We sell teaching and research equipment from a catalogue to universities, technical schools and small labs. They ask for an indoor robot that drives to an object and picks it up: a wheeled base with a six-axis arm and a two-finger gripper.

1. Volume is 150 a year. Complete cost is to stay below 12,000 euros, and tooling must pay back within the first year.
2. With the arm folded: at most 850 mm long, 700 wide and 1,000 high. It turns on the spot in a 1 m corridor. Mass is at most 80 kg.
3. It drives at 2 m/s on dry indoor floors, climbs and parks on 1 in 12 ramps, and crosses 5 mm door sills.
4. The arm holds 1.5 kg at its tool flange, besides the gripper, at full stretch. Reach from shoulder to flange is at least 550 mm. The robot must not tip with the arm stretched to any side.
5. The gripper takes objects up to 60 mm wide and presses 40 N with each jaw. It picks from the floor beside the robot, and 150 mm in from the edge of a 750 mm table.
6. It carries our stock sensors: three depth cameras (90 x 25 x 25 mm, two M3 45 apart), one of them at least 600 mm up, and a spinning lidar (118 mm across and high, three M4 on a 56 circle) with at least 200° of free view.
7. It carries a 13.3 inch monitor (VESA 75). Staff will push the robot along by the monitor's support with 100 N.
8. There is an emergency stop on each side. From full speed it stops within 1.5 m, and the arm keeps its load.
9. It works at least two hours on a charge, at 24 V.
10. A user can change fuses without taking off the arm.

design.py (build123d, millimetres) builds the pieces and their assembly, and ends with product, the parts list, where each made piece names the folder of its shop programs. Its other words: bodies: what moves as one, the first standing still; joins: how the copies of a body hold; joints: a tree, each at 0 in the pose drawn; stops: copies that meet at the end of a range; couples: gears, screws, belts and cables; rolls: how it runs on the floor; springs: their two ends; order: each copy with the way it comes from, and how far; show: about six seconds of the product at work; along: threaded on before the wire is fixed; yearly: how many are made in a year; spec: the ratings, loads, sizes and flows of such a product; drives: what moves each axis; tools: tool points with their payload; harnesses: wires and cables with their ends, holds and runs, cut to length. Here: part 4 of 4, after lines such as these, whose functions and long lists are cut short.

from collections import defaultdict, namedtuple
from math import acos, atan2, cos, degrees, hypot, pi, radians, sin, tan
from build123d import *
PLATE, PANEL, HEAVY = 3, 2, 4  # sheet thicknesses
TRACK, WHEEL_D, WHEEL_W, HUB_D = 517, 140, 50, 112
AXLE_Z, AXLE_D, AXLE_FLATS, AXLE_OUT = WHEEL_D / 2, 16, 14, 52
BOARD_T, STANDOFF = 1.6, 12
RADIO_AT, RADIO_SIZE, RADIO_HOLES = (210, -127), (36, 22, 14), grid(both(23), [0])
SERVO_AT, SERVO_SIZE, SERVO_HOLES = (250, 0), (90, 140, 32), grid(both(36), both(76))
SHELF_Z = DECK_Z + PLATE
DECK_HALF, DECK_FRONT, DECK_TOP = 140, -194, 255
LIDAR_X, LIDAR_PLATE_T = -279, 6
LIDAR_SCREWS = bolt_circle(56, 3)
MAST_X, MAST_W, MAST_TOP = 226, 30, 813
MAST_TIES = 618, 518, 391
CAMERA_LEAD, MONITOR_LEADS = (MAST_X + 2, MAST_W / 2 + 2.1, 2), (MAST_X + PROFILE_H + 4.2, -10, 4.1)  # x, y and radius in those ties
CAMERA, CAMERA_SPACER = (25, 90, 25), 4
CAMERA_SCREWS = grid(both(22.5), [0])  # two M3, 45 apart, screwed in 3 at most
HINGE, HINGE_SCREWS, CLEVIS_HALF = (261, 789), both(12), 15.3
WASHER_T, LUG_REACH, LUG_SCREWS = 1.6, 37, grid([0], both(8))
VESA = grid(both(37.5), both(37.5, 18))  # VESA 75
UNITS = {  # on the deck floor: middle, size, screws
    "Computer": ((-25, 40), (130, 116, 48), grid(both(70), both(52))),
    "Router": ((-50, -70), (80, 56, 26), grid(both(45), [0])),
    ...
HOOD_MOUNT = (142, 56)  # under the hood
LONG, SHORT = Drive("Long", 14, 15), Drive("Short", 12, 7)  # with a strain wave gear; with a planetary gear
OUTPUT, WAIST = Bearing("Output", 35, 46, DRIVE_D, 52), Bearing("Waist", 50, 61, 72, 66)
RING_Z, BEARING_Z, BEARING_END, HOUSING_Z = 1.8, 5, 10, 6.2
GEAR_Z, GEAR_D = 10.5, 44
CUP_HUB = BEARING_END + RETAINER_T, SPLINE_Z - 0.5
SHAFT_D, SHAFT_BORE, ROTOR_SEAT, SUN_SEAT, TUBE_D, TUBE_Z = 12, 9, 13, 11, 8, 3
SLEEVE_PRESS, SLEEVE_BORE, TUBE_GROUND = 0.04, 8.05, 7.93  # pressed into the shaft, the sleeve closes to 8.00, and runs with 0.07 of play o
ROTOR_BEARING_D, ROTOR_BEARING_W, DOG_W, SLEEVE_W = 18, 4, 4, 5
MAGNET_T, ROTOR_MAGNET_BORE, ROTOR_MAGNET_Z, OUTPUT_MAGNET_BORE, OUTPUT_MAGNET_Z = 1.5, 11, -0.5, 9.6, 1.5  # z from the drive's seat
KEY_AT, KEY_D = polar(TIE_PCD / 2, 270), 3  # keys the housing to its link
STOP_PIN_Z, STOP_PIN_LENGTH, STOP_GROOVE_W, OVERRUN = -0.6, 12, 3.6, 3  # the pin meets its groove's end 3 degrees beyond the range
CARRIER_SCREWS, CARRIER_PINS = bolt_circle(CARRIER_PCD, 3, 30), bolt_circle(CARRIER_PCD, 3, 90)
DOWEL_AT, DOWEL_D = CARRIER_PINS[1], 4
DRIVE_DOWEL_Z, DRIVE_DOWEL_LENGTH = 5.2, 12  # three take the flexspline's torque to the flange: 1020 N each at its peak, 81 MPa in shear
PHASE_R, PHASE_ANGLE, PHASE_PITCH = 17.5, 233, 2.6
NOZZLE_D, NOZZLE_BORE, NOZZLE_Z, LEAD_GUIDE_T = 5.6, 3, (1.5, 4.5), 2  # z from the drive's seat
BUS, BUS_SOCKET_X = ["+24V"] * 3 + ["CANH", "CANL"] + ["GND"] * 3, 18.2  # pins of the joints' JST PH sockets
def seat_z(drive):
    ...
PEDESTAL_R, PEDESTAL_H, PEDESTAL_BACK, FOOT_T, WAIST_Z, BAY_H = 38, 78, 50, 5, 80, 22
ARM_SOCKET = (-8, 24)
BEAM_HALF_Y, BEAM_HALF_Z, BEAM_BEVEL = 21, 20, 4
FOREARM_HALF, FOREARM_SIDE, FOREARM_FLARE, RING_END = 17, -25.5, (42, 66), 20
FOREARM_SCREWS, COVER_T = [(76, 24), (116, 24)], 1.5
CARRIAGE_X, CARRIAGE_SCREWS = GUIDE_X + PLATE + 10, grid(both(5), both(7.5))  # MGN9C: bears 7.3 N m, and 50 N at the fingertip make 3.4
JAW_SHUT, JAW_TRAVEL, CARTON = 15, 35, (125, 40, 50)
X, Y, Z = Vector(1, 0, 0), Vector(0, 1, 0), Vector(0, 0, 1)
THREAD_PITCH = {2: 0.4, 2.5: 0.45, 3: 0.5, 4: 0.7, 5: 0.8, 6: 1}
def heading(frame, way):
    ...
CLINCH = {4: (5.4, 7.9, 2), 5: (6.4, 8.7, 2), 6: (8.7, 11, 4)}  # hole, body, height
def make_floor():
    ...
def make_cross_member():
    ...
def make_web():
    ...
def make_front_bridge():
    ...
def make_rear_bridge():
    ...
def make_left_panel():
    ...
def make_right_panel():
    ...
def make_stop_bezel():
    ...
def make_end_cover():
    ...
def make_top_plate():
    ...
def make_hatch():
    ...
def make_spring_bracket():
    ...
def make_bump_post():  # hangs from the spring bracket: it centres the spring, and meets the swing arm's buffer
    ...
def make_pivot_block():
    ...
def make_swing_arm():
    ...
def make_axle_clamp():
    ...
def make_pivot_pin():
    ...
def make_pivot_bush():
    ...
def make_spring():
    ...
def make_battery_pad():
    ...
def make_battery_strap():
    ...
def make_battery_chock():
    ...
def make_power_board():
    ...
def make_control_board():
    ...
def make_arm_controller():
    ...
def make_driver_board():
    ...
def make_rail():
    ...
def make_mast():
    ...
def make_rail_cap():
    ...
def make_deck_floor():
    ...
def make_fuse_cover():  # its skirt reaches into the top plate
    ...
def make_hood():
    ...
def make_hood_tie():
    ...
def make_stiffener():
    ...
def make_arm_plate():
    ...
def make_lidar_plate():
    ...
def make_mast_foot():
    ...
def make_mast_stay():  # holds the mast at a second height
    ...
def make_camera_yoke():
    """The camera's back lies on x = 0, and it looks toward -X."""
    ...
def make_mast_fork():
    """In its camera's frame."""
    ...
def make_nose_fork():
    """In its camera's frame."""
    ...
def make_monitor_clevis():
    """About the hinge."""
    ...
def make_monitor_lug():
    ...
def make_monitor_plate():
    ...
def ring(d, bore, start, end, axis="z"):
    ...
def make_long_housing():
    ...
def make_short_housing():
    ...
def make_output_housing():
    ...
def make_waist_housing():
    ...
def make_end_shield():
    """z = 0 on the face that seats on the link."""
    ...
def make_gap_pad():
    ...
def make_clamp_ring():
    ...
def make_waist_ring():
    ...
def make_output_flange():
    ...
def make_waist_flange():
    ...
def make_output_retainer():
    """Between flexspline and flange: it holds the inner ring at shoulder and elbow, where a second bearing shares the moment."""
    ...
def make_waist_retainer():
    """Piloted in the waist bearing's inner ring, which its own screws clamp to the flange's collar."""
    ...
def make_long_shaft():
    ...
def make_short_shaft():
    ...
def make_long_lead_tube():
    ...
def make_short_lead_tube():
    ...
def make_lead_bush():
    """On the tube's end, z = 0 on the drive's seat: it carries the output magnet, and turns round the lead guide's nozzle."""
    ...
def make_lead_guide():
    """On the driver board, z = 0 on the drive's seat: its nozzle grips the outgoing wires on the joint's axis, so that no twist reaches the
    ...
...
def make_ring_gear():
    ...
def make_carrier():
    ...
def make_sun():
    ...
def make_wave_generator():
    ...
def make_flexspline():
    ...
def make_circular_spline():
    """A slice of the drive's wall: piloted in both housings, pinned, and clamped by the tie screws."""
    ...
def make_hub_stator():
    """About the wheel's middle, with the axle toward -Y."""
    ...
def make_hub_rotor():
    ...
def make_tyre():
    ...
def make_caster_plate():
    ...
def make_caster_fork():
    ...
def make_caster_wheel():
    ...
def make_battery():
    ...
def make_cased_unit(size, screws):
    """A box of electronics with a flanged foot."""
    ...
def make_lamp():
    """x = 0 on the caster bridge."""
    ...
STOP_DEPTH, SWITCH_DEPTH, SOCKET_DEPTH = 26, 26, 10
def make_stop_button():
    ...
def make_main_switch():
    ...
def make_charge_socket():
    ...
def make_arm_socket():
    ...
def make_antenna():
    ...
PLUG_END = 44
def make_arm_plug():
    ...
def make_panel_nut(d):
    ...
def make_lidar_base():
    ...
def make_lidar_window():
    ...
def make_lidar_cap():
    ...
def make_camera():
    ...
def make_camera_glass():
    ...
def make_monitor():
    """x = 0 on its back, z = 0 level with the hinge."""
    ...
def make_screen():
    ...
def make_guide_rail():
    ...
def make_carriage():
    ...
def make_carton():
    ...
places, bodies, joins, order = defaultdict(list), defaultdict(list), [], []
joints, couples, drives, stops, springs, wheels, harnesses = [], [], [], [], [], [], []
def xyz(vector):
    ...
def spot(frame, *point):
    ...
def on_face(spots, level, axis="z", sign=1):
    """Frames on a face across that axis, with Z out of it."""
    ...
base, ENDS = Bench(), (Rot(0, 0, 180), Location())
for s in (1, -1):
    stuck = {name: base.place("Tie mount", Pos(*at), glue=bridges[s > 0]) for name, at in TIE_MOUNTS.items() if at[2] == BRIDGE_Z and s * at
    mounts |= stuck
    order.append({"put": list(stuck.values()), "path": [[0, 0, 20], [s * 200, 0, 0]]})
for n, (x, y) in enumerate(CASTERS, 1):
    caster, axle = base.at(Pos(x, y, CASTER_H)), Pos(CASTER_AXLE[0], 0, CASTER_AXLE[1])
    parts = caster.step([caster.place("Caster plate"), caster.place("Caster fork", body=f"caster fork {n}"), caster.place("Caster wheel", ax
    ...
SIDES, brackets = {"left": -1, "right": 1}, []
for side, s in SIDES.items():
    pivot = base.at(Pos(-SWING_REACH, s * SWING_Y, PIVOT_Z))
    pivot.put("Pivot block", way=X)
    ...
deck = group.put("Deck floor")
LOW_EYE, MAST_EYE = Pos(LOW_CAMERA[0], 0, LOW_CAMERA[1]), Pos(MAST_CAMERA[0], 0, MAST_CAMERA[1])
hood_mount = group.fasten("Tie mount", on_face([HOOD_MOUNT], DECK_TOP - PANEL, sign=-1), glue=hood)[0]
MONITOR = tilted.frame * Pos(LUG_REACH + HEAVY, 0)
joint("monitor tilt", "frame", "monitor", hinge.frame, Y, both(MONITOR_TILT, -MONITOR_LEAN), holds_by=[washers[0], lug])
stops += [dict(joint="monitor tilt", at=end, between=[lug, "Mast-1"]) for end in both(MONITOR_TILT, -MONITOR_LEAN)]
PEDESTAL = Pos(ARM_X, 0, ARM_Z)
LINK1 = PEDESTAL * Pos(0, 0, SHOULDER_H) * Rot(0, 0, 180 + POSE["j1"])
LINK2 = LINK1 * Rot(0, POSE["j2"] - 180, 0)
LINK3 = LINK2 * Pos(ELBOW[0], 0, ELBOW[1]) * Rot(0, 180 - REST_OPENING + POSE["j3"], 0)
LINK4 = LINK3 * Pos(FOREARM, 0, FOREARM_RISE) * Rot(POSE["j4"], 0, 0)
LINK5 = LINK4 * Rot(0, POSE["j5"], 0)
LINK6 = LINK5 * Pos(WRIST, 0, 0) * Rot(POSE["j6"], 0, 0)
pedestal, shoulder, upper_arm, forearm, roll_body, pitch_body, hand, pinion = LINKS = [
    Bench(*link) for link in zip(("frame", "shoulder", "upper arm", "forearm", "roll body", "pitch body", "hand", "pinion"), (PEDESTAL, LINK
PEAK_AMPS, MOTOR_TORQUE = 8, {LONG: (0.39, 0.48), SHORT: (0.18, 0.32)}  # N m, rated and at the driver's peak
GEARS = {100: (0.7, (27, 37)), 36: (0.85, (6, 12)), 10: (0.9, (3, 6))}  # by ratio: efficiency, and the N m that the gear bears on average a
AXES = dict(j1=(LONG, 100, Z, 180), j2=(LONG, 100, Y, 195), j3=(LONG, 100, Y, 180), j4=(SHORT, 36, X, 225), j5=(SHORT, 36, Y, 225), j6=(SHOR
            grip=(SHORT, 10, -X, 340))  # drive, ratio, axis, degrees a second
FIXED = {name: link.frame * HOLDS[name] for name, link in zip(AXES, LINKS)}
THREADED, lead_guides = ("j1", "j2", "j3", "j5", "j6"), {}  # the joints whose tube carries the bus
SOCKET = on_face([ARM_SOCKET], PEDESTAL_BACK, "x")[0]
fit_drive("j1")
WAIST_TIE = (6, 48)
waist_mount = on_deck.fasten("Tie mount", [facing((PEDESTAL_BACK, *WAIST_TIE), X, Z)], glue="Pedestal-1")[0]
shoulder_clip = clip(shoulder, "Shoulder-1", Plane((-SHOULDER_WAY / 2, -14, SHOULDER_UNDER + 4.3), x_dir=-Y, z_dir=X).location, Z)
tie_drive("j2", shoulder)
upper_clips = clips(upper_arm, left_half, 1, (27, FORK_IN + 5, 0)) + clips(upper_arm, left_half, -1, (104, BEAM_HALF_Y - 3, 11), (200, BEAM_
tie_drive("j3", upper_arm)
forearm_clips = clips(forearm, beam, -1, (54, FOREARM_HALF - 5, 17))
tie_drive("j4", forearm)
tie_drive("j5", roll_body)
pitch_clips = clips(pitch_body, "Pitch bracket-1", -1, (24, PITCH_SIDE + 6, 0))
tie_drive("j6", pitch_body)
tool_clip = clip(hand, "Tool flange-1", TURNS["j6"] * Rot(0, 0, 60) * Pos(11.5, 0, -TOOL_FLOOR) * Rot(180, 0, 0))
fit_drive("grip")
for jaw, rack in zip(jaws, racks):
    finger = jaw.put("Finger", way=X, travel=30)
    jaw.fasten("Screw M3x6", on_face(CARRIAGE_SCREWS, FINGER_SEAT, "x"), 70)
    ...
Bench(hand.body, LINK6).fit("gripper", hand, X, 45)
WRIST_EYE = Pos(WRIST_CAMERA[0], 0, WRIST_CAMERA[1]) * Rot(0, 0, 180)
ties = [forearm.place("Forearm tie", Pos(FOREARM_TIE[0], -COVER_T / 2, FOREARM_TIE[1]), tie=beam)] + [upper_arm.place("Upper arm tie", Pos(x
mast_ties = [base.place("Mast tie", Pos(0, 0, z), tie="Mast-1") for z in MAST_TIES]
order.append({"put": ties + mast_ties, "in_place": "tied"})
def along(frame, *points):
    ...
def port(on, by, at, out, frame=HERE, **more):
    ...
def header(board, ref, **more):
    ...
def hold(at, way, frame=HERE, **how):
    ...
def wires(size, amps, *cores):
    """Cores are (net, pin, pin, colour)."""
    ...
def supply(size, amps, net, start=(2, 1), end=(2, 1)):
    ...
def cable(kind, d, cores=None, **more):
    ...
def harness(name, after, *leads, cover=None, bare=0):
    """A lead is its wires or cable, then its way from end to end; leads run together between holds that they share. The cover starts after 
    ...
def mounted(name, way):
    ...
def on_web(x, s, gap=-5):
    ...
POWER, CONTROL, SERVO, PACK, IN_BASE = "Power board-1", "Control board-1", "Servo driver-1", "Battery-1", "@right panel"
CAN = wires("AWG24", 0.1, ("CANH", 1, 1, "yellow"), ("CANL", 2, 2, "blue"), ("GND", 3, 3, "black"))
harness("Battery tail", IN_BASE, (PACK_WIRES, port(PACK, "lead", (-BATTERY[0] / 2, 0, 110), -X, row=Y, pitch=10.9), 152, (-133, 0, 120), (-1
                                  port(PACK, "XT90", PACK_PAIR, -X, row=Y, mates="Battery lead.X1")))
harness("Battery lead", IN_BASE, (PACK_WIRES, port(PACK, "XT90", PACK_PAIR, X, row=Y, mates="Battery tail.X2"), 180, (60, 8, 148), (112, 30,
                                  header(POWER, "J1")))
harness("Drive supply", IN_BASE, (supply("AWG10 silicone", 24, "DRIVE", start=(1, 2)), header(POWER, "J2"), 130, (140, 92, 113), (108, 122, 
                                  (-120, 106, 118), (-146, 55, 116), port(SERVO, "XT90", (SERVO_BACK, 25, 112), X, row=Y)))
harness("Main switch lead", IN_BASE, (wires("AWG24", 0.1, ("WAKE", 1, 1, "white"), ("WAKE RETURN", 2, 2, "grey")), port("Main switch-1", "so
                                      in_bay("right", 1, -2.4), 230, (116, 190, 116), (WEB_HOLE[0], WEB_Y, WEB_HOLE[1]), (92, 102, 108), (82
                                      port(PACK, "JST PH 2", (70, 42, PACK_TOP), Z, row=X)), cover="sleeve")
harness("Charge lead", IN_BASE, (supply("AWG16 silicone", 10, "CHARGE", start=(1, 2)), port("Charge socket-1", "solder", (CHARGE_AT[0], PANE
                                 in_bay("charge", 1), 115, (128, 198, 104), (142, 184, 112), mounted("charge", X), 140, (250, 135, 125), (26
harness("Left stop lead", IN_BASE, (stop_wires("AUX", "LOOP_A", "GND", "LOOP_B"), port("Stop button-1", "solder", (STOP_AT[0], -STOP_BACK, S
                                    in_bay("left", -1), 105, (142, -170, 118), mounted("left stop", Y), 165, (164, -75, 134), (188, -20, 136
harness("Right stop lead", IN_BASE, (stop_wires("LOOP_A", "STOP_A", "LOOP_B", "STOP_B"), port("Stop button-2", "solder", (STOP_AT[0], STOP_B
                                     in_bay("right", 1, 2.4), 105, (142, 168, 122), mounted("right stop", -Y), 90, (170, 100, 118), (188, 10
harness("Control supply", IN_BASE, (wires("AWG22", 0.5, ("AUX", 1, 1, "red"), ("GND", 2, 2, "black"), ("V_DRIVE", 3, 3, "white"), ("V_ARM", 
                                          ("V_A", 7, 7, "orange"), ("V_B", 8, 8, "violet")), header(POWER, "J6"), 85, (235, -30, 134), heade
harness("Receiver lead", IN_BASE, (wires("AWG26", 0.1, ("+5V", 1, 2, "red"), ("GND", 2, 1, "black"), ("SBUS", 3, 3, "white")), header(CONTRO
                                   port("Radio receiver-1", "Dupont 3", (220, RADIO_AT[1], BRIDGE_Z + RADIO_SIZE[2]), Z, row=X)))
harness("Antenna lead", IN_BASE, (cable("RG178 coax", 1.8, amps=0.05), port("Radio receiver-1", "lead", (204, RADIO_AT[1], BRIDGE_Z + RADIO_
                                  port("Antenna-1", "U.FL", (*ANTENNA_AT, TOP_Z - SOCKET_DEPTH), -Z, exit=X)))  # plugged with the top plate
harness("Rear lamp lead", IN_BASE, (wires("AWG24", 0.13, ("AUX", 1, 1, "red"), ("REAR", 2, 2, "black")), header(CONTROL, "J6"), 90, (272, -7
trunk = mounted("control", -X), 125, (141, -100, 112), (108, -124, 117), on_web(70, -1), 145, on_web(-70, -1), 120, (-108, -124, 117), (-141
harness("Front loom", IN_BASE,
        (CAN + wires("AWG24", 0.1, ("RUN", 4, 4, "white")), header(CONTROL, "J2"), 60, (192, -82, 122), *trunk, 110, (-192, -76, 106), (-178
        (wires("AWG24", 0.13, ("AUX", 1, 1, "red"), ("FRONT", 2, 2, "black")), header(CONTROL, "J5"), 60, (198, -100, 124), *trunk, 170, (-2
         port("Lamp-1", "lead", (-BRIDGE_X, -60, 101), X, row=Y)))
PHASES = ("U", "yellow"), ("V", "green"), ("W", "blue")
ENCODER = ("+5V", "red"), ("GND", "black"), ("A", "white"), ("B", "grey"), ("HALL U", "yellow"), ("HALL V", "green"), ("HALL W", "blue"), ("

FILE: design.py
for n, (side, s) in enumerate(SIDES.items(), 1):
    axle, numbered = s * (TRACK / 2 - AXLE_OUT), lambda cores: [(net, pin, pin, colour) for pin, (net, colour) in enumerate(cores, 1)]
    trunk = on_web(-70, s, 9), 130, (-141, s * 160, 116), mounted(f"{side} motor", -X)
    harness(f"{side.title()} motor leads", IN_BASE,
            (wires("AWG14 silicone", 15, *numbered(PHASES)), port(f"Hub stator-{n}", "lead", (-2, axle, AXLE_Z), Y * -s, row=Z, pitch=3.8), 130, (-16, s * 168, 88), *trunk, 95,
             (-226, s * 128, 110), port(SERVO, "MR60", (-235, s * SERVO_SIZE[1] / 2, 113), Y * s, row=X)),
            (wires("AWG26 silicone", 0.5, *numbered(ENCODER)), port(f"Hub stator-{n}", "lead", (3, axle, AXLE_Z), Y * -s, row=Z, pitch=1.3), 135, (-10, s * 163, 88), *trunk, 140,
             (-255, s * 128, 110), port(SERVO, "JST XH 9", (-272, s * SERVO_SIZE[1] / 2, 113), Y * s, row=X)), cover="braid")

# From the base to the deck
ON_DECK = "Inertial sensor-1"


def on_unit(unit, by, end, y, z, **more):
    """A socket on the front (-1) or rear (1) face of a unit on the deck, y from its middle and z from its foot."""
    (x0, y0), size, _ = UNITS[unit]
    return port(f"{unit}-1", by, (x0 + end * size[0] / 2, y0 + y, SHELF_Z + z), X * end, row=Y, **more)


# These three leads are plugged to their boards while the base is open, and are led up through the grommets; they unplug on the deck
harness("Deck supply", ON_DECK, (supply("AWG18", 3.5, "DECK"), header(POWER, "J4", after=IN_BASE), 205, (258, -20, 140), (238, -68, 132), (231, -82, 152), (231, -82, 172), on_unit("Converter", "XT30", 1, 5, 13)))
harness("Base CAN", ON_DECK, (CAN, header(CONTROL, "J3", after=IN_BASE), 260, (210, -86, 134), (225, -87, 152), (225, -87, 174), (190, -96, 206), (150, -36, 204), mounted("deck", Y), 85, (112, 22, 182),
                              on_unit("CAN adapter", "JST XH 3", -1, -12, 12)), cover="twisted")
ARM_PAIR = (152, 108, SHELF_Z + 5)
under_hood = hold((*HOOD_MOUNT, DECK_TOP - PANEL - 9), Y, tie=hood_mount)  # keeps the cable off the opening's edge
split = hold((HOOD_MOUNT[0], HOOD_MOUNT[1] + 20, DECK_TOP - PANEL - 9), Y, by="strip")
ARM_SUPPLY = supply("0.75 mm2", 5, "ARM", (1, 3), (1, 3))
ARM_CORES = supply("", 5, "ARM", (1, 3), (1, 3)) + wires("", 0.1, ("ARM CANH", 2, 2, "yellow"), ("ARM CANL", 4, 4, "blue"), ("ARM_RUN", 5, 5, "white"), ("STILL", 6, 6, "grey"))
harness("Arm supply", ON_DECK, (ARM_SUPPLY + wires("0.75 mm2", 0.1, ("ARM_RUN", 2, 2, "white"), ("STILL", 4, 4, "grey")), header(POWER, "J3", after=IN_BASE), 160, (262, 82, 138), (230, 84, 150), (228, 86, 178), (224, 100, 188), mounted("arm", -X), 36,
                                port(deck, "Mini-Fit 2x2", ARM_PAIR, X, row=Y)))
harness("Arm cable", "Arm plug-1",
        (cable("6x0.75 cable", 7.6, ARM_CORES), port("Arm socket-1", "M12 power 6", (0, 0, PLUG_END), Z, PEDESTAL * SOCKET, drawn="Arm plug-1"), 228, (40, -6, 290), (85, -2, 272), (122, 12, 246),
         under_hood, 20, split),
        (ARM_SUPPLY + wires("0.75 mm2", 0.1, ("ARM_RUN", 5, 2, "white"), ("STILL", 6, 4, "grey")), split, 125, (132, 102, 232), (108, 106, 200),
         port(deck, "Mini-Fit 2x2", ARM_PAIR, -X, row=Y, mates="Arm supply.X3")),
        (wires("0.75 mm2", 0.1, ("ARM CANH", 2, 1, "yellow"), ("ARM CANL", 4, 2, "blue")), split, 85, (154, 94, 242), (170, 78, 232),
         port("CAN adapter-1", "pluggable 3.81 2", (170, 68, SHELF_Z + UNITS["CAN adapter"][1][2]), Z, row=Y)))

# On the deck and the mast
USB, PATCH = cable("black USB cable", 4, amps=0.7), cable("Cat6 slim patch cable", 3.8, amps=0.9)
harness("Computer supply", ON_DECK, (supply("AWG18", 4.3, "+12V", (1, 2), (1, 2)), on_unit("Converter", "lead", -1, 16, 12), 85, (96, -28, 180), on_unit("Computer", "barrel", 1, -48, 14)), cover="sleeve")
harness("Router supply", ON_DECK, (supply("AWG22", 1.2, "+12V", (1, 2), (1, 2)), on_unit("Converter", "lead", -1, -16, 12), 125, (70, -90, 177), on_unit("Router", "barrel", 1, -10, 14)), cover="sleeve")
harness("Adapter lead", ON_DECK, (cable("black USB cable", 3, amps=0.2), on_unit("CAN adapter", "lead", -1, 14, 12), 75, on_unit("Computer", "USB-A", 1, 35, 14)))
harness("Inertial sensor lead", "@hood", (cable("black USB cable", 3, amps=0.1), on_unit("Inertial sensor", "lead", -1, 7, 8), 115, (-168, 73, 184), on_unit("Computer", "USB-A", -1, 10, 14)))
harness("Network lead", ON_DECK, (PATCH, on_unit("Router", "RJ45", -1, 14, 15), 135, (-150, -14, 198), on_unit("Computer", "RJ45", -1, -12, 34)))
harness("Lidar lead", "@hood", (PATCH, port("Lidar base-1", "lead", (LIDAR_X + 42, 0, SHELF_Z + LIDAR_PLATE_T + 4), X), 165, (-185, -22, 186), (-150, -68, 192), on_unit("Router", "RJ45", -1, -12, 15)))
harness("Low camera lead", "@low camera", (USB, port("Camera-1", "USB-C", (-8, -33, -CAMERA[2] / 2), -Z, LOW_EYE, row=X, exit=-Y), 280, (-352, -75, 142), (-326, -122, 152), (-301, -132, 166), (-273, -108, 182), (-231, -72, 182),
                                           mounted("nose", X), 106, on_unit("Computer", "USB-A", -1, -45, 14)))


def down_mast(lead):
    holds = [hold((*lead[:2], z), -Z, by=tie) for z, tie in zip(MAST_TIES, mast_ties)]
    return [stop for at, high, low in zip(holds, MAST_TIES, MAST_TIES[1:]) for stop in (at, high - low)] + holds[-1:]


harness("Mast camera lead", "@mast camera", (USB, port("Camera-2", "USB-C", (-8 - CAMERA_SPACER, 30, -CAMERA[2] / 2), -Z, MAST_EYE, row=Y), 102, (193, 24, 652), *down_mast(CAMERA_LEAD), 319,
                                             (212, 21, 290), (208, 16, 250), (170, 6, 232), (110, 34, 208), on_unit("Computer", "USB-A", 1, 5, 34)))
trunk = *down_mast(MONITOR_LEADS), 115, (243, -17, 335), hold((MAST_X + 3, -MAST_W / 2 - 4.3, 285), -Z - X * 0.5, tie="Mast-1")
harness("Monitor leads", "Lock nut M6-1",
        (cable("black HDMI cable", 4.5, amps=0.1), port("Monitor-1", "HDMI", (6.5, 4, -28), -Z, MONITOR, row=Y), 175, (278, -4, 679), *trunk, 200, (208, -22, 250), (170, -22, 222), on_unit("Computer", "HDMI", 1, -48, 34)),
        (cable("2x0.5 black cable", 3.8, supply("", 0.7, "+12V", (1, 2), (1, 2))), port("Monitor-1", "barrel", (6.5, -22, -28), -Z, MONITOR), 170, (278, -16, 679), *trunk, 120, (209, -27, 250), (185, -42, 224),
         port("Converter-1", "lead", (172, -50, SHELF_Z + UNITS["Converter"][1][2]), Z)))

# In the arm: the lead guide on each driver holds the outgoing wires on the joint's axis. From there to the clip on the next link, where they are taped, they lie loose, without braid,
# and share the twist: 2800 degrees a metre at most, at the ends of j1's range, where such wires bear 3900. Round j4 the lead bends in a loop instead.
BUS_WIRES = [wire for pin, net in enumerate(BUS, 1)
             for wire in wires("AWG26 PTFE flex", 0.1 if "CAN" in net else 1.7, (net, pin, pin, {"+24V": "red", "GND": "black", "CANH": "yellow", "CANL": "blue"}[net]))]
DRIVERS = {name: f"Driver board-{n}" for n, name in enumerate(AXES, 1)}


def bus_plug(name, ref, **more):
    return header(DRIVERS[name], ref, keyed="both sockets carry the same bus", **more)


def leaving(name, length):
    seat = seat_z(AXES[name][0])
    nozzle = hold((0, 0, seat + sum(NOZZLE_Z) / 2), -Z, FIXED[name], by=lead_guides[name], after=lead_guides[name])
    return bus_plug(name, "J2", after=DRIVERS[name]), 13, nozzle, length, *along(FIXED[name], (0, 0, seat / 2), (0, 0, TUBE_Z + 2))


def arriving(name, *points):
    """The points are in the drive's frame, from its seat."""
    return *along(FIXED[name] * Pos(0, 0, seat_z(AXES[name][0])), *points or ((0, 19, 8.6), (1, 7, 8.6))), bus_plug(name, "J1", fitted_in_place=True)


inlet = port("Arm socket-1", "solder", (PEDESTAL_BACK - SOCKET_DEPTH, *ARM_SOCKET), -X, PEDESTAL, row=Y, pitch=1.9)
harness("Arm inlet", "Arm socket-1", (supply("AWG20 silicone", 5, "INLET", (1, 3), (1, 2)) + wires("AWG24 silicone", 0.1, ("OUT_H", 2, 4, "yellow"), ("OUT_L", 4, 5, "blue"), ("ARM_RUN", 5, 3, "white"), ("STILL", 6, 6, "grey")),
                                      inlet, 55, *along(PEDESTAL, (28, -8, 22), (20, 0, 17)), header("Arm controller-1", "J1")))
harness("Bus to j1", "@j1 drive", (BUS_WIRES, header("Arm controller-1", "J2"), 48, *arriving("j1", (2, -1, 12), (0, -8, 14), (-2, -14, 18), (4, -7, 21))))
harness("Bus to j2", shoulder_clip["by"], (BUS_WIRES, *leaving("j1", 70), *along(LINK1, (-0.5, -4, -40)), shoulder_clip, 62, *along(LINK1, (0, -24, -35)), *arriving("j2", (0, 21, 8.6), (-4, 14, 9), (1, 6, 9))))
harness("Bus to j3", "@j3 drive", (BUS_WIRES, *leaving("j2", 82), *along(LINK2, (8, 39.5, 0)), upper_clips[0], 95, *along(LINK2, (40.5, 33, 0), (46, 21, 3), (70, 15, 11)),
                                   upper_clips[1], 100, upper_clips[2], 120, *along(LINK2, (232, 15, -8), (245, 24, -17), (246, 34, -17.6), (256, 38.5, -22.2)), *arriving("j3")), cover="braid", bare=2)
harness("Bus to j4", forearm_clips[0]["by"], (BUS_WIRES, *leaving("j3", 130), *along(LINK3, (8, -21.6, 3.7), (24, -21.6, 11.2), (36, -8, 18)), *forearm_clips, 142,
                                              *along(LINK3, (72, 8, 15), (86, -10, 15), (96, -4, 31), (104, 8, 20), (116, -8, 16), (134, -3, 22)), *arriving("j4", (3, 0, 12))), cover="braid", bare=2)
harness("Bus to j5", "Roll cowl-1", (BUS_WIRES, bus_plug("j4", "J2", after=DRIVERS["j4"]), 57, *along(LINK3, (148, 1, 30), (147.5, 0, 42), (152, 0, 53)), hold((LOOP_OUT[0], 0, LOOP_OUT[1]), X, LINK3, by="Loop clip-1"), 130,
                                     *along(LINK3, (182, 0, 68), (173, 0, 88), (186, 0, 101), (201, 0, 86)), hold((*LOOP_IN, 29), -Z, LINK4, by="Roll cowl-1"), 85,
                                     *along(LINK4, (-40, 3, 12), (-34, 15, 0), (-29, 25.5, 0)), *arriving("j5")), cover="braid")
harness("Bus to j6", pitch_clips[0]["by"], (BUS_WIRES, *leaving("j5", 67), *along(LINK5, (8, -25.5, 0)), *pitch_clips, 90, *along(LINK5, (39, -24.5, 0)), *arriving("j6", (0, 18, 10), (8, 0, 13.3), (0, -14, 12), (-6, -4, 10))), cover="braid", bare=2)
harness("Bus to gripper", tool_clip["by"], (BUS_WIRES, *leaving("j6", 61), tool_clip, 60, *arriving("grip", (4, 19, 9), (-6, 15, 9), (-6, 5, 8.6))), cover="braid", bare=2)  # plugged with the gripper held off
eyes = [places["Forearm tie"][0] * FOREARM_EYE] + [at * BEAM_EYE for at in places["Upper arm tie"]]
on_forearm, *on_beam = [hold((0, 0, 0), Z, eye, by=tie) for eye, tie in zip(eyes, ties)]
harness("Wrist camera lead", ties[0], (
    cable("black USB 3 high-flex robot cable", 4, amps=0.7), port("Camera-3", "USB-C", (-8, 33, -CAMERA[2] / 2), -Z, LINK6 * WRIST_EYE, row=Y, exit=X), 362,
    *along(LINK6, (-16, 5, 52)), *along(LINK3, (300, 45, -15), (239, 52, -14), (186, 50, 0), (148, 36, 17)), on_forearm, 312,
    *along(LINK3, (84, -6, 58), (41, -36, 60), (4, -64, 34)), *along(LINK2, (285, -60, 26), (246, -26, 31)), on_beam[0], BEAM_TIES[0] - BEAM_TIES[1], on_beam[1], 450,
    *along(LINK2, (85, -20, 26)), (-88, 30, 376), (-28, 25, 368), (5, 26, 344), (-12, 34, 306), (-52, 36, 298), hold((PEDESTAL_BACK + 6.8, *WAIST_TIE), -Y, PEDESTAL, tie=waist_mount), 390,
    (-52, -30, 298), (0, -52, 272), (60, -80, 266), (116, -72, 268), (146, -36, 266), (132, -2, 226), on_unit("Computer", "USB-A", 1, -22, 34)))
for (name, board), drive in zip(DRIVERS.items(), drives[-len(AXES):]):
    winding = port(drive["by"][0], "lead", (PHASE_R, 0, seat_z(AXES[name][0]) - 3), Z, FIXED[name] * Rot(0, 0, PHASE_ANGLE), row=Y, pitch=PHASE_PITCH)
    rated, peak = MOTOR_TORQUE[AXES[name][0]]
    harness(f"Phases of {name}", board, (wires("AWG20 PTFE", round(PEAK_AMPS * rated / peak, 1), *numbered(PHASES)), winding, 5.5, header(board, "J3", out=xyz(heading(FIXED[name], -Z)))))

if __name__ == "__main__":
    def copies(piece, shape):
        return [at * shape for at in places[piece]]

    assembly = Compound(children=[
        *copies("Floor", make_floor()),  # Floor
        *copies("Cross member", make_cross_member()),  # Cross member
        *copies("Web", make_web()),  # Web
        *copies("Front bridge", make_front_bridge()),  # Front bridge
        *copies("Rear bridge", make_rear_bridge()),  # Rear bridge
        *copies("Spring bracket", make_spring_bracket()),  # Spring bracket

        *copies("Clinch nut M4", make_clinch_nut(4)),  # Clinch nut M4
        *copies("Clinch nut M5", make_clinch_nut(5)),  # Clinch nut M5
        *copies("Clinch nut M6", make_clinch_nut(6)),  # Clinch nut M6
        *copies("Standoff", ring(4.2, 3, 0, STANDOFF)),  # Standoff
        *copies("Caster plate", make_caster_plate()),  # Caster plate
        *copies("Caster fork", make_caster_fork()),  # Caster fork
        *copies("Caster wheel", make_caster_wheel()),  # Caster wheel
        *copies("Pivot block", make_pivot_block()),  # Pivot block
        *copies("Droop stop", make_droop_stop()),  # Droop stop
        *copies("Bump stop", make_bump_stop()),  # Bump stop
        *copies("Bump post", make_bump_post()),  # Bump post
        *copies("Swing arm", make_swing_arm()),  # Swing arm
        *copies("Pivot bush", make_pivot_bush()),  # Pivot bush
        *copies("Pivot pin", make_pivot_pin()),  # Pivot pin
        *copies("E-clip", make_e_clip()),  # E-clip
        *copies("Spring", make_spring()),  # Spring
        *copies("Hub stator", make_hub_stator()),  # Hub stator
        *copies("Hub rotor", make_hub_rotor()),  # Hub rotor
        *copies("Tyre", make_tyre()),  # Tyre
        *copies("Axle clamp", make_axle_clamp()),  # Axle clamp
        *copies("Battery pad", make_battery_pad()),  # Battery pad
        *copies("Battery chock", make_battery_chock()),  # Battery chock
        *copies("Battery", make_battery()),  # Battery
        *copies("Battery strap", make_battery_strap()),  # Battery strap
        *copies("Power board", make_power_board()),  # Power board
        *copies("Control board", make_control_board()),  # Control board
        *copies("Servo driver", make_cased_unit(SERVO_SIZE, SERVO_HOLES)),  # Servo driver
        *copies("Radio receiver", make_cased_unit(RADIO_SIZE, RADIO_HOLES)),  # Radio receiver
        *copies("Lamp", make_lamp()),  # Lamp
        *copies("Tie mount", make_tie_mount()),  # Tie mount
        *copies("Cable clip", make_cable_clip()),  # Cable clip
        *copies("Left panel", make_left_panel()),  # Left panel
        *copies("Stop bezel", make_stop_bezel()),  # Stop bezel
        *copies("Stop button", make_stop_button()),  # Stop button
        *copies("Panel nut M16", make_panel_nut(16)),  # Panel nut M16
        *copies("Right panel", make_right_panel()),  # Right panel
        *copies("Main switch", make_main_switch()),  # Main switch
        *copies("Charge socket", make_charge_socket()),  # Charge socket
        *copies("End cover", make_end_cover()),  # End cover
        *copies("Top plate", make_top_plate()),  # Top plate
        *copies("Antenna", make_antenna()),  # Antenna
        *copies("Grommet", make_grommet()),  # Grommet
        *copies("Hatch", make_hatch()),  # Hatch
        *copies("Rail", make_rail()),  # Rail
        *copies("Slot nut", make_slot_nut()),  # Slot nut
        *copies("Rail cap", make_rail_cap()),  # Rail cap
        *copies("Deck floor", make_deck_floor()),  # Deck floor
        *copies("Fuse cover", make_fuse_cover()),  # Fuse cover
        *copies("Lidar plate", make_lidar_plate()),  # Lidar plate
        *copies("Lidar base", make_lidar_base()),  # Lidar base
        *copies("Lidar window", make_lidar_window()),  # Lidar window
        *copies("Lidar cap", make_lidar_cap()),  # Lidar cap
        *copies("Nose fork", make_nose_fork()),  # Nose fork
        *copies("Computer", make_cased_unit(*UNITS["Computer"][1:])),  # Computer
        *copies("Router", make_cased_unit(*UNITS["Router"][1:])),  # Router
        *copies("Converter", make_cased_unit(*UNITS["Converter"][1:])),  # Converter
        *copies("CAN adapter", make_cased_unit(*UNITS["CAN adapter"][1:])),  # CAN adapter
        *copies("Inertial sensor", make_cased_unit(*UNITS["Inertial sensor"][1:])),  # Inertial sensor
        *copies("Mast", make_mast()),  # Mast
        *copies("Mast tie", make_mast_tie()),  # Mast tie
        *copies("Mast foot", make_mast_foot()),  # Mast foot
        *copies("Mast stay", make_mast_stay()),  # Mast stay
        *copies("Hood", make_hood()),  # Hood
        *copies("Stiffener", make_stiffener()),  # Stiffener
        *copies("Hood tie", make_hood_tie()),  # Hood tie
        *copies("Arm plate", make_arm_plate()),  # Arm plate
        *copies("Mast fork", make_mast_fork()),  # Mast fork
        *copies("Monitor clevis", make_monitor_clevis()),  # Monitor clevis
        *copies("Camera", make_camera()),  # Camera
        *copies("Camera glass", make_camera_glass()),  # Camera glass
        *copies("Camera spacer", ring(6, 3.2, 0, CAMERA_SPACER)),  # Camera spacer
        *copies("Camera yoke", make_camera_yoke()),  # Camera yoke
        *copies("Monitor lug", make_monitor_lug()),  # Monitor lug
        *copies("Monitor plate", make_monitor_plate()),  # Monitor plate
        *copies("Countersunk screw M4x12", make_countersunk_screw()),  # Countersunk screw M4x12
        *copies("Monitor", make_monitor()),  # Monitor
        *copies("Screen", make_screen()),  # Screen
        *copies("Friction washer", ring(12, 6.4, 0, WASHER_T)),  # Friction washer
        *copies("Stud", make_stud()),  # Stud
        *copies("Lock nut M5", make_lock_nut(5)),  # Lock nut M5
        *copies("Lock nut M6", make_lock_nut(6)),  # Lock nut M6
        *copies("Pedestal", make_pedestal()),  # Pedestal
        *copies("Panel nut M12", make_panel_nut(12)),  # Panel nut M12
        *copies("Arm socket", make_arm_socket()),  # Arm socket
        *copies("Arm controller", make_arm_controller()),  # Arm controller
        *copies("Arm plug", make_arm_plug()),  # Arm plug
        *copies("Long housing", make_long_housing()),  # Long housing
        *copies("Long stator", make_stator(LONG)),  # Long stator
        *copies("Long shaft", make_long_shaft()),  # Long shaft
        *copies("Long rotor", make_rotor(LONG)),  # Long rotor
        *copies("Rotor bearing inner", make_race(SHAFT_D, ROTOR_BEARING_D, ROTOR_BEARING_W, outer=False)),  # Rotor bearing inner
        *copies("Rotor bearing outer", make_race(SHAFT_D, ROTOR_BEARING_D, ROTOR_BEARING_W, outer=True)),  # Rotor bearing outer
        *copies("End shield", make_end_shield()),  # End shield
        *copies("Rotor magnet", ring(15.5, ROTOR_MAGNET_BORE, 0, MAGNET_T)),  # Rotor magnet
        *copies("Wave generator", make_wave_generator()),  # Wave generator
        *copies("Flexspline", make_flexspline()),  # Flexspline
        *copies("Circular spline", make_circular_spline()),  # Circular spline
        *copies("Waist housing", make_waist_housing()),  # Waist housing
        *copies("Waist retainer", make_waist_retainer()),  # Waist retainer
        *copies("Waist bearing inner", make_roller_ring(WAIST, outer=False)),  # Waist bearing inner
        *copies("Waist bearing outer", make_roller_ring(WAIST, outer=True)),  # Waist bearing outer
        *copies("Waist ring", make_waist_ring()),  # Waist ring
        *copies("Waist flange", make_waist_flange()),  # Waist flange
        *copies("Output housing", make_output_housing()),  # Output housing
        *copies("Output retainer", make_output_retainer()),  # Output retainer
        *copies("Output bearing inner", make_roller_ring(OUTPUT, outer=False)),  # Output bearing inner
        *copies("Output bearing outer", make_roller_ring(OUTPUT, outer=True)),  # Output bearing outer
        *copies("Clamp ring", make_clamp_ring()),  # Clamp ring
        *copies("Output flange", make_output_flange()),  # Output flange
        *copies("Long lead tube", make_long_lead_tube()),  # Long lead tube
        *copies("Output magnet", ring(13, OUTPUT_MAGNET_BORE, 0, MAGNET_T)),  # Output magnet
        *copies("Lead bush", make_lead_bush()),  # Lead bush
        *copies("Tube bearing", ring(SHAFT_BORE + SLEEVE_PRESS, SLEEVE_BORE, 0, SLEEVE_W)),  # Tube bearing
        *copies("Stop pin", make_dowel(KEY_D, STOP_PIN_LENGTH)),  # Stop pin
        *copies("Driver board", make_driver_board()),  # Driver board
        *copies("Gap pad", make_gap_pad()),  # Gap pad
        *copies("Lead guide", make_lead_guide()),  # Lead guide
        *copies("Key pin", make_dowel(KEY_D, 10)),  # Key pin
        *copies("Dowel", make_dowel(DOWEL_D, 8)),  # Dowel
        *copies("Drive dowel", make_dowel(DOWEL_D, DRIVE_DOWEL_LENGTH)),  # Drive dowel
        *copies("Shoulder", make_shoulder()),  # Shoulder
        *copies("Shoulder shroud", make_shoulder_shroud()),  # Shoulder shroud
        *copies("Upper arm left", make_upper_arm_left()),  # Upper arm left
        *copies("Forearm", make_forearm()),  # Forearm
        *copies("Elbow trunnion", make_elbow_trunnion()),  # Elbow trunnion
        *copies("Support bearing inner", make_race(SUPPORT_BORE, SUPPORT_D, SUPPORT_W, outer=False)),  # Support bearing inner
        *copies("Support bearing outer", make_race(SUPPORT_BORE, SUPPORT_D, SUPPORT_W, outer=True)),  # Support bearing outer
        *copies("Upper arm right", make_upper_arm_right()),  # Upper arm right
        *copies("Beam screw cover", make_beam_screw_cover()),  # Beam screw cover
        *copies("Joint cap", make_joint_cap()),  # Joint cap
        *copies("Short housing", make_short_housing()),  # Short housing
        *copies("Short stator", make_stator(SHORT)),  # Short stator
        *copies("Short shaft", make_short_shaft()),  # Short shaft
        *copies("Short rotor", make_rotor(SHORT)),  # Short rotor
        *copies("Sun gear 36", make_sun()),  # Sun gear 36
        *copies("Planet carrier 36", make_carrier()),  # Planet carrier 36
        *copies("Ring gear 36", make_ring_gear()),  # Ring gear 36
        *copies("Short lead tube", make_short_lead_tube()),  # Short lead tube
        *copies("Forearm cover", make_forearm_cover()),  # Forearm cover
        *copies("Tapping screw", make_tapping_screw()),  # Tapping screw
        *copies("Forearm screw cover", make_forearm_screw_cover()),  # Forearm screw cover
        *copies("Loop clip", make_loop_clip()),  # Loop clip
        *copies("Roll bracket", make_roll_bracket()),  # Roll bracket
        *copies("Roll cowl", make_roll_cowl()),  # Roll cowl
        *copies("Wrist cap", make_wrist_cap()),  # Wrist cap
        *copies("Pitch bracket", make_pitch_bracket()),  # Pitch bracket
        *copies("Sun gear 10", make_sun()),  # Sun gear 10
        *copies("Planet carrier 10", make_carrier()),  # Planet carrier 10
        *copies("Ring gear 10", make_ring_gear()),  # Ring gear 10
        *copies("Pitch cover", make_pitch_cover()),  # Pitch cover
        *copies("Pitch lid", make_pitch_lid()),  # Pitch lid
        *copies("Tool flange", make_tool_flange()),  # Tool flange
        *copies("Gripper collar", make_gripper_collar()),  # Gripper collar
        *copies("Guide housing", make_guide_housing()),  # Guide housing
        *copies("Pinion hub", make_pinion_hub()),  # Pinion hub
        *copies("Pinion", make_pinion()),  # Pinion
        *copies("Rack", make_rack()),  # Rack
        *copies("Guide plate", make_guide_plate()),  # Guide plate
        *copies("Guide rail", make_guide_rail()),  # Guide rail
        *copies("Carriage", make_carriage()),  # Carriage
        *copies("Finger", make_finger()),  # Finger
        *copies("Finger pad", make_finger_pad()),  # Finger pad
        *copies("Wrist camera bracket", make_wrist_camera_bracket()),  # Wrist camera bracket
        *copies("Forearm tie", make_cable_tie(FOREARM_HALF + COVER_T / 2, FOREARM_TIE[2], 3, FOREARM_EYE)),  # Forearm tie
        *copies("Upper arm tie", make_cable_tie(BEAM_HALF_Y, BEAM_HALF_Z, BEAM_BEVEL, BEAM_EYE)),  # Upper arm tie
        *copies("Carton", make_carton()),  # Carton
        *copies("Button screw M6x12", make_button_screw(6, 12)),  # Button screw M6x12
        *copies("Screw M6x20", make_cap_screw(6, 20)),  # Screw M6x20
        *copies("Screw M6x35", make_cap_screw(6, 35)),  # Screw M6x35
        *copies("Button screw M3x6", make_button_screw(3, 6)),  # Button screw M3x6
        *copies("Button screw M4x8", make_button_screw(4, 8)),  # Button screw M4x8
        *copies("Screw M5x12", make_cap_screw(5, 12)),  # Screw M5x12
        *copies("Bright screw M4x12", make_button_screw(4, 12)),  # Bright screw M4x12
        *copies("Button screw M4x16", make_button_screw(4, 16)),  # Button screw M4x16
        *copies("Button screw M4x10", make_button_screw(4, 10)),  # Button screw M4x10
        *copies("Bright screw M5x8", make_button_screw(5, 8)),  # Bright screw M5x8
        *copies("Bright screw M5x10", make_button_screw(5, 10)),  # Bright screw M5x10
        *copies("Bright screw M3x6", make_button_screw(3, 6)),  # Bright screw M3x6
        *copies("Bright screw M6x45", make_button_screw(6, 45)),  # Bright screw M6x45
        *copies("Button screw M2.5x6", make_button_screw(2.5, 6)),  # Button screw M2.5x6
        *copies("Screw M5x16", make_cap_screw(5, 16)),  # Screw M5x16
        *copies("Screw M2x4", make_cap_screw(2, 4)),  # Screw M2x4
        *copies("Bright screw M2.5x6", make_button_screw(2.5, 6)),  # Bright screw M2.5x6
        *copies("Screw M2x6", make_cap_screw(2, 6)),  # Screw M2x6
        *copies("Screw M3x12", make_cap_screw(3, 12)),  # Screw M3x12
        *copies("Screw M3x50", make_cap_screw(3, 50)),  # Screw M3x50
        *copies("Screw M3x16", make_cap_screw(3, 16)),  # Screw M3x16
        *copies("Screw M3x40", make_cap_screw(3, 40)),  # Screw M3x40
        *copies("Screw M3x45", make_cap_screw(3, 45)),  # Screw M3x45
        *copies("Screw M3x8", make_cap_screw(3, 8)),  # Screw M3x8
        *copies("Screw M2x8", make_cap_screw(2, 8)),  # Screw M2x8
        *copies("Screw M2x16", make_cap_screw(2, 16)),  # Screw M2x16
        *copies("Screw M2x20", make_cap_screw(2, 20)),  # Screw M2x20
        *copies("Screw M3x6", make_cap_screw(3, 6)),  # Screw M3x6
        *copies("Bright screw M3x10", make_button_screw(3, 10)),  # Bright screw M3x10
        *copies("Screw M2.5x20", make_cap_screw(2.5, 20)),  # Screw M2.5x20
        *copies("Bright screw M3x8", make_button_screw(3, 8)),  # Bright screw M3x8
    ])


def made(material, finish, *names):
    return {name: {"folder": name.lower().replace(" ", "_"), "material": material, "finish": finish} for name in names}


def bought(name, finish=None, grams=None, threads=None, material=None):
    words = dict(bought=name, finish=finish, grams=grams, threads=threads, material=material)
    return {word: value for word, value in words.items() if value}


def threads(d, spots, start, end, axis="z", pitch=None, male=False):
    return [{"male": male, "d": d, "pitch": pitch or THREAD_PITCH[d], "from": spot(a), "to": spot(b)} for a, b in zip(on_face(spots, start, axis), on_face(spots, end, axis))]


def panel_thread(d):
    return threads(d, [(0, 0)], 0, -9, pitch=1, male=True)


BLACK, SATIN, SILVER, NYLON, DARK_STEEL = "#26272a paint", "#1c1d20 paint", "aluminium", "#1b1c1e plastic", "blackened steel"
HUB_MOTOR = "hub servo motor 24 V 400 W, 140 mm solid tyre, 1024-line encoder, spring-applied brake 8 N m"
CASTER = "plate swivel castor 65 mm, polyurethane, 80 kg"
LIDAR, DEPTH_CAMERA = "16-line spinning lidar 12 V 10 W, Ethernet", "stereo depth camera 90 x 25 x 25, USB 3, 5 V 3.5 W"
DISPLAY, GUIDE = "13.3 inch HDMI monitor 12 V 8 W", "miniature linear guide MGN9C, 130 rail with two carriages"
ROTOR_BEARING, OUTPUT_BEARING = "ball bearing 6701-2RS 12 x 18 x 4", "crossed roller bearing 35 x 46 x 5, sealed"
WAIST_BEARING = "crossed roller bearing 50 x 61 x 5, sealed"  # bears about 90 N m at rest: 2.7 times the shoulder's peak
STRAIN_WAVE = "flat strain wave reducer set, size 17, 100:1, 58 flange, 27 N m average, 37 N m peak"
pieces = {
    **made("mild steel S235", BLACK, "Floor", "Cross member", "Web", "Front bridge", "Rear bridge", "Spring bracket", "Hood tie", "Mast foot", "Mast stay", "Deck floor", "Camera yoke"),
    **made("structural steel S355", BLACK, "Mast fork", "Nose fork", "Monitor clevis"),
    **made("mild steel S235", "#3c3d3f paint", "Top plate"),
    **made("mild steel S235", "zinc steel", "Swing arm", "Axle clamp"),
    **made("steel DC01", BLACK, "Left panel", "Right panel", "Hatch", "Battery strap", "Battery chock", "Hood", "Stiffener"),
    **made("aluminium 5052-H32", "white paint", "End cover"),
    **made("aluminium 6063-T6", SILVER, "Rail", "Mast"),
    **made("aluminium 6061-T6", SILVER, "Pivot block", "End shield", "Bump post"),
    **made("aluminium 6061-T6", "#8c8d8c paint", "Upper arm left", "Upper arm right", "Forearm"),
    **made("aluminium 6061-T6", SATIN, "Arm plate", "Lidar plate", "Monitor plate", "Monitor lug", "Pedestal", "Shoulder", "Long housing", "Short housing", "Clamp ring",
           "Roll bracket", "Pitch bracket", "Tool flange", "Gripper collar", "Guide housing", "Guide plate", "Output housing", "Waist housing", "Waist ring"),
    **made("aluminium 7075-T6", SILVER, "Output flange", "Waist flange", "Elbow trunnion", "Pinion hub"),
    **made("steel C45", DARK_STEEL, "Pivot pin", "Long shaft", "Short shaft", "Pinion", "Rack"),
    **made("stainless steel 304", "stainless steel", "Long lead tube", "Short lead tube", "Output retainer"),
    **made("alloy steel 42CrMo4", DARK_STEEL, "Waist retainer"),
    **made("brass C360", "brass", "Lead bush"),
    **made("phosphor bronze", "bronze", "Pivot bush"),
    **made("spring steel", DARK_STEEL, "Spring"),
    **made("PA12", NYLON, "Rail cap", "Joint cap", "Wrist cap", "Pitch cover", "Pitch lid", "Beam screw cover", "Forearm screw cover", "Forearm cover", "Loop clip", "Roll cowl", "Finger", "Wrist camera bracket", "Fuse cover",
           "Lead guide", "Stop bezel"),
    **made("PA12", "#333437 plastic", "Shoulder shroud"),
    **made("foam", "black foam", "Battery pad"),
    **made("rubber", "black rubber", "Finger pad"),
    **made("FR4", "green plastic", "Power board", "Control board", "Arm controller", "Driver board"),
    "Hub stator": bought(HUB_MOTOR, "steel", 1850),
    "Hub rotor": bought(HUB_MOTOR, SILVER, 1100),
    "Tyre": bought(HUB_MOTOR, "black rubber", 320, material="rubber"),
    "Caster plate": bought(CASTER, "zinc steel", 130),
    "Caster fork": bought(CASTER, "zinc steel", 170),
    "Caster wheel": bought(CASTER, "dark grey plastic", 110),
    "Battery": bought("LiFePO4 battery 24 V 30 Ah with 40 A protection board, thermistor and remote switch input", "#24457a plastic", 7000),
    "Servo driver": bought("two-channel servo driver 24 V 2 x 15 A, 30 A peak, CAN, with stop input and two brake outputs", SATIN, 480),
    "Radio receiver": bought("2.4 GHz radio receiver 5 V, S.BUS", NYLON, 18),
    "Antenna": bought("2.4 GHz whip antenna, M12 bulkhead with U.FL socket", NYLON, 14, panel_thread(12)),
    "Lamp": bought("LED status lamp 24 V 3 W", "#77787a plastic", 120),
    "Stop button": bought("emergency stop switch 16 mm, two NC contacts, 3 A", "#b3202a plastic", 22, panel_thread(16)),
    "Main switch": bought("latching push switch 16 mm, 3 A", "stainless steel", 20, panel_thread(16)),
    "Charge socket": bought("GX16 socket 2 pins, female, 10 A", "chrome", 14, panel_thread(16)),
    "Arm socket": bought("M12 socket 6 pins, M-coded, 8 A", "chrome", 12, panel_thread(12) + threads(12, [(0, 0)], 2, 9, pitch=1, male=True)),
    "Arm plug": bought("M12 cable plug 6 pins, M-coded, 8 A", "chrome", 25, threads(12, [(0, 0)], 3, 9, pitch=1)),
    **{f"Panel nut M{d}": bought(f"panel nut M{d}x1", "brass", d / 6, threads(d, [(0, 0)], 0, 3, pitch=1)) for d in (12, 16)},
    "Computer": bought("fanless embedded computer 12 V 40 W with USB 3 hub", SATIN, 900),
    "Router": bought("wireless router 12 V 4 W with one passive PoE port", NYLON, 110),
    "Converter": bought("DC converter 24 V to 12 V 10 A, three fused outlets", SILVER, 130),
    "CAN adapter": bought("two-channel USB CAN adapter 5 V", NYLON, 60),
    "Inertial sensor": bought("inertial sensor 5 V with USB lead", SATIN, 20),
    "Lidar base": bought(LIDAR, "#b9bbbd paint", 600, threads(4, LIDAR_SCREWS, 0, 9)),
    "Lidar window": bought(LIDAR, "#08090b plastic", 300),
    "Lidar cap": bought(LIDAR, "#ecece8 paint", 150),
    "Camera": bought(DEPTH_CAMERA, "#d2d3d2 paint", 66, threads(3, CAMERA_SCREWS, 0, -5, "x")),
    "Camera glass": bought(DEPTH_CAMERA, "#08090b plastic", 6),
    "Monitor": bought(DISPLAY, BLACK, 800, threads(4, VESA, 0, 6, "x")),
    "Screen": bought(DISPLAY, "#a9abab plastic", 120),
    "Guide rail": bought(GUIDE, "steel", 49),
    "Carriage": bought(GUIDE, "steel", 16, threads(3, CARRIAGE_SCREWS, CARRIAGE_X, CARRIAGE_X - 3, "x")),
    "Carton": {**bought("drink carton 250 ml", "#a9cfa0 paint", 265, material="card"), "prop": True},
    "Rotor bearing inner": bought(ROTOR_BEARING, "steel", 1),
    "Rotor bearing outer": bought(ROTOR_BEARING, "steel", 2),
    "Output bearing inner": bought(OUTPUT_BEARING, "steel", 10),
    "Output bearing outer": bought(OUTPUT_BEARING, "steel", 12),
    "Waist bearing inner": bought(WAIST_BEARING, "steel", 15),
    "Waist bearing outer": bought(WAIST_BEARING, "steel", 17),
    "Tube bearing": bought("PTFE-lined wrapped bronze sleeve bearing 8 x 9 x 5, runs dry to 2 m/s", "bronze", 0.5),
    "Gap pad": bought("thermal gap pad 14 x 6 x 0.5, 6 W/m K, one side adhesive", "grey rubber", 0.13, material="silicone"),
    "Circular spline": bought(STRAIN_WAVE, "steel", 48),
    "Flexspline": bought(STRAIN_WAVE, "steel", 28, threads(3, CARRIER_SCREWS, *CUP_HUB)),
    "Wave generator": bought(STRAIN_WAVE, "steel", 32),
    "Support bearing inner": bought("BEARING 6802"),
    "Support bearing outer": bought("BEARING 6802"),
    "Rotor magnet": bought("encoder ring magnet 15.5 x 11 x 1.5, four poles", DARK_STEEL, 1),
    "Output magnet": bought("encoder ring magnet 13 x 9.6 x 1.5, two poles", DARK_STEEL, 0.7),
    "Bump stop": bought("rubber buffer 25 x 10, 60 Shore A, with M6 stud", "black rubber", 13, threads(6, [(0, 0)], 0, -8, male=True), "rubber"),
    "Droop stop": bought("FOOT 20x10"),
    "Grommet": bought("rubber grommet for a 22 hole", "black rubber", 2, material="rubber"),
    "Tie mount": bought("self-adhesive cable tie mount 19 x 19", NYLON, 1, material="PA6"),
    "Cable clip": bought("self-adhesive cable clip for 3.5 mm", NYLON, 0.2, material="PA6"),
    "Forearm tie": bought("cable tie 150 x 3.6", NYLON, 0.7, material="PA6"),
    "Upper arm tie": bought("cable tie 200 x 3.6", NYLON, 0.9, material="PA6"),
    "Mast tie": bought("cable tie 150 x 3.6, black", NYLON, 0.6, material="PA6"),
    "Camera spacer": bought("aluminium spacer 3.2 x 6 x 4", SILVER, 0.2),
    "Slot nut": bought("T-slot nut M5, slot 6", "zinc steel", 3, threads(5, [(0, 0)], 1.2, -3.5)),
    **{f"Clinch nut M{d}": bought(f"CLINCH M{d}") for d in CLINCH},
    "Standoff": bought(f"STANDOFF M3x{STANDOFF}"),
    "Stud": bought("STUD M5x12"),
    **{f"Lock nut M{d}": bought(f"ISO7040 M{d}") for d in (5, 6)},
    "Friction washer": bought("NYLON M6"),
    "E-clip": bought("DIN6799 9"),
    "Dowel": bought("ISO2338 4x8"),
    "Drive dowel": bought("ISO2338 4x12"),
    "Key pin": bought("ISO2338 3x10"),
    "Stop pin": bought("hardened dowel pin ISO 8734, 3 x 12", "steel", 0.7),
    "Tapping screw": bought("TAPPING 2.2x9.5"),
}
for drive, stator, rotor in ((LONG, 96, 36), (SHORT, 48, 15)):
    motor = f"frameless brushless motor 46 x {drive.stack}, 24 V, {MOTOR_TORQUE[drive][0]} N m"
    pieces |= {f"{drive.name} stator": bought(motor, "copper", stator), f"{drive.name} rotor": bought(motor, DARK_STEEL, rotor)}
for ratio, (gear, carrier, sun) in ((36, (31, 56, 6)), (10, (31, 50, 6))):
    reducer = "hollow compound planetary reducer {} x {}, {}:1, {} N m average, {} N m peak".format(GEAR_D, SHORT.gears, ratio, *GEARS[ratio][1])
    pieces |= {f"Ring gear {ratio}": bought(reducer, "steel", gear), f"Sun gear {ratio}": bought(reducer, "steel", sun),
               f"Planet carrier {ratio}": bought(reducer, "steel", carrier, threads(3, CARRIER_SCREWS, BEARING_END, BEARING_END + 7))}
# Cap screws are class 12.9. Every machine screw without a lock nut goes in with medium threadlocker.
SCREWS = {"Screw": ("ISO4762", "steel"), "Button screw": ("ISO7380", DARK_STEEL), "Bright screw": ("ISO7380", "stainless steel"), "Countersunk screw": ("ISO10642", DARK_STEEL)}
for piece in places:
    kind, _, size = piece.rpartition(" ")
    if kind in SCREWS:
        pieces[piece] = bought(f"{SCREWS[kind][0]} {size}", SCREWS[kind][1])

product = {
    "name": "Mobile manipulator: differential base with a six-axis arm",
    "yearly": 150,
    "pieces": pieces,
    "bodies": bodies,
    "joins": joins,
    "joints": joints,
    "stops": stops,
    "couples": couples,
    "springs": springs,
    "drives": drives,
    "tools": [{"on": "Tool flange-1", "at": spot(LINK6), "payload_kg": 1.5}],
    "rolls": {"along": [-1, 0, 0], "wheels": wheels},
    "harnesses": harnesses,
    "order": order,
    "show": [
        {"move": {"roll": 300, "j1": 36, "j2": 35, "j3": -25, "j5": -15, "j6": 5}, "seconds": 1.4},
        {"move": {"j2": 80, "j3": -31.4, "j5": -36.6}, "seconds": 0.9},
        {"move": {"grip": 110}, "seconds": 0.5},
        {"move": {"grip": 0}, "seconds": 0.5},
        {"move": {"j1": -130, "j2": 20, "j3": -50, "j4": 60, "j5": -30, "j6": -60}, "seconds": 1.6},
        {"move": {"roll": 0, "j1": 0, "j2": 0, "j3": 0, "j4": 0, "j5": 0, "j6": 0}, "seconds": 1.6},
    ],
    "spec": {
        "grams": 72000,
        "volts": 24,
        "work": [{"drive": "grip", "by": "motor", "out": "left jaw", "travel": JAW_TRAVEL, "newtons": 40, "rated": 1000 * drives[-1]["rated"]}],
        "loads": [{"on": "Mast-1", "newtons": 100, "way": [1, 0, 0], "at": [MAST_X, 0, HINGE[1]]}],  # pushed along by its mast
        "mates": [["Monitor plate-1", "VESA 75"]],
    },
}
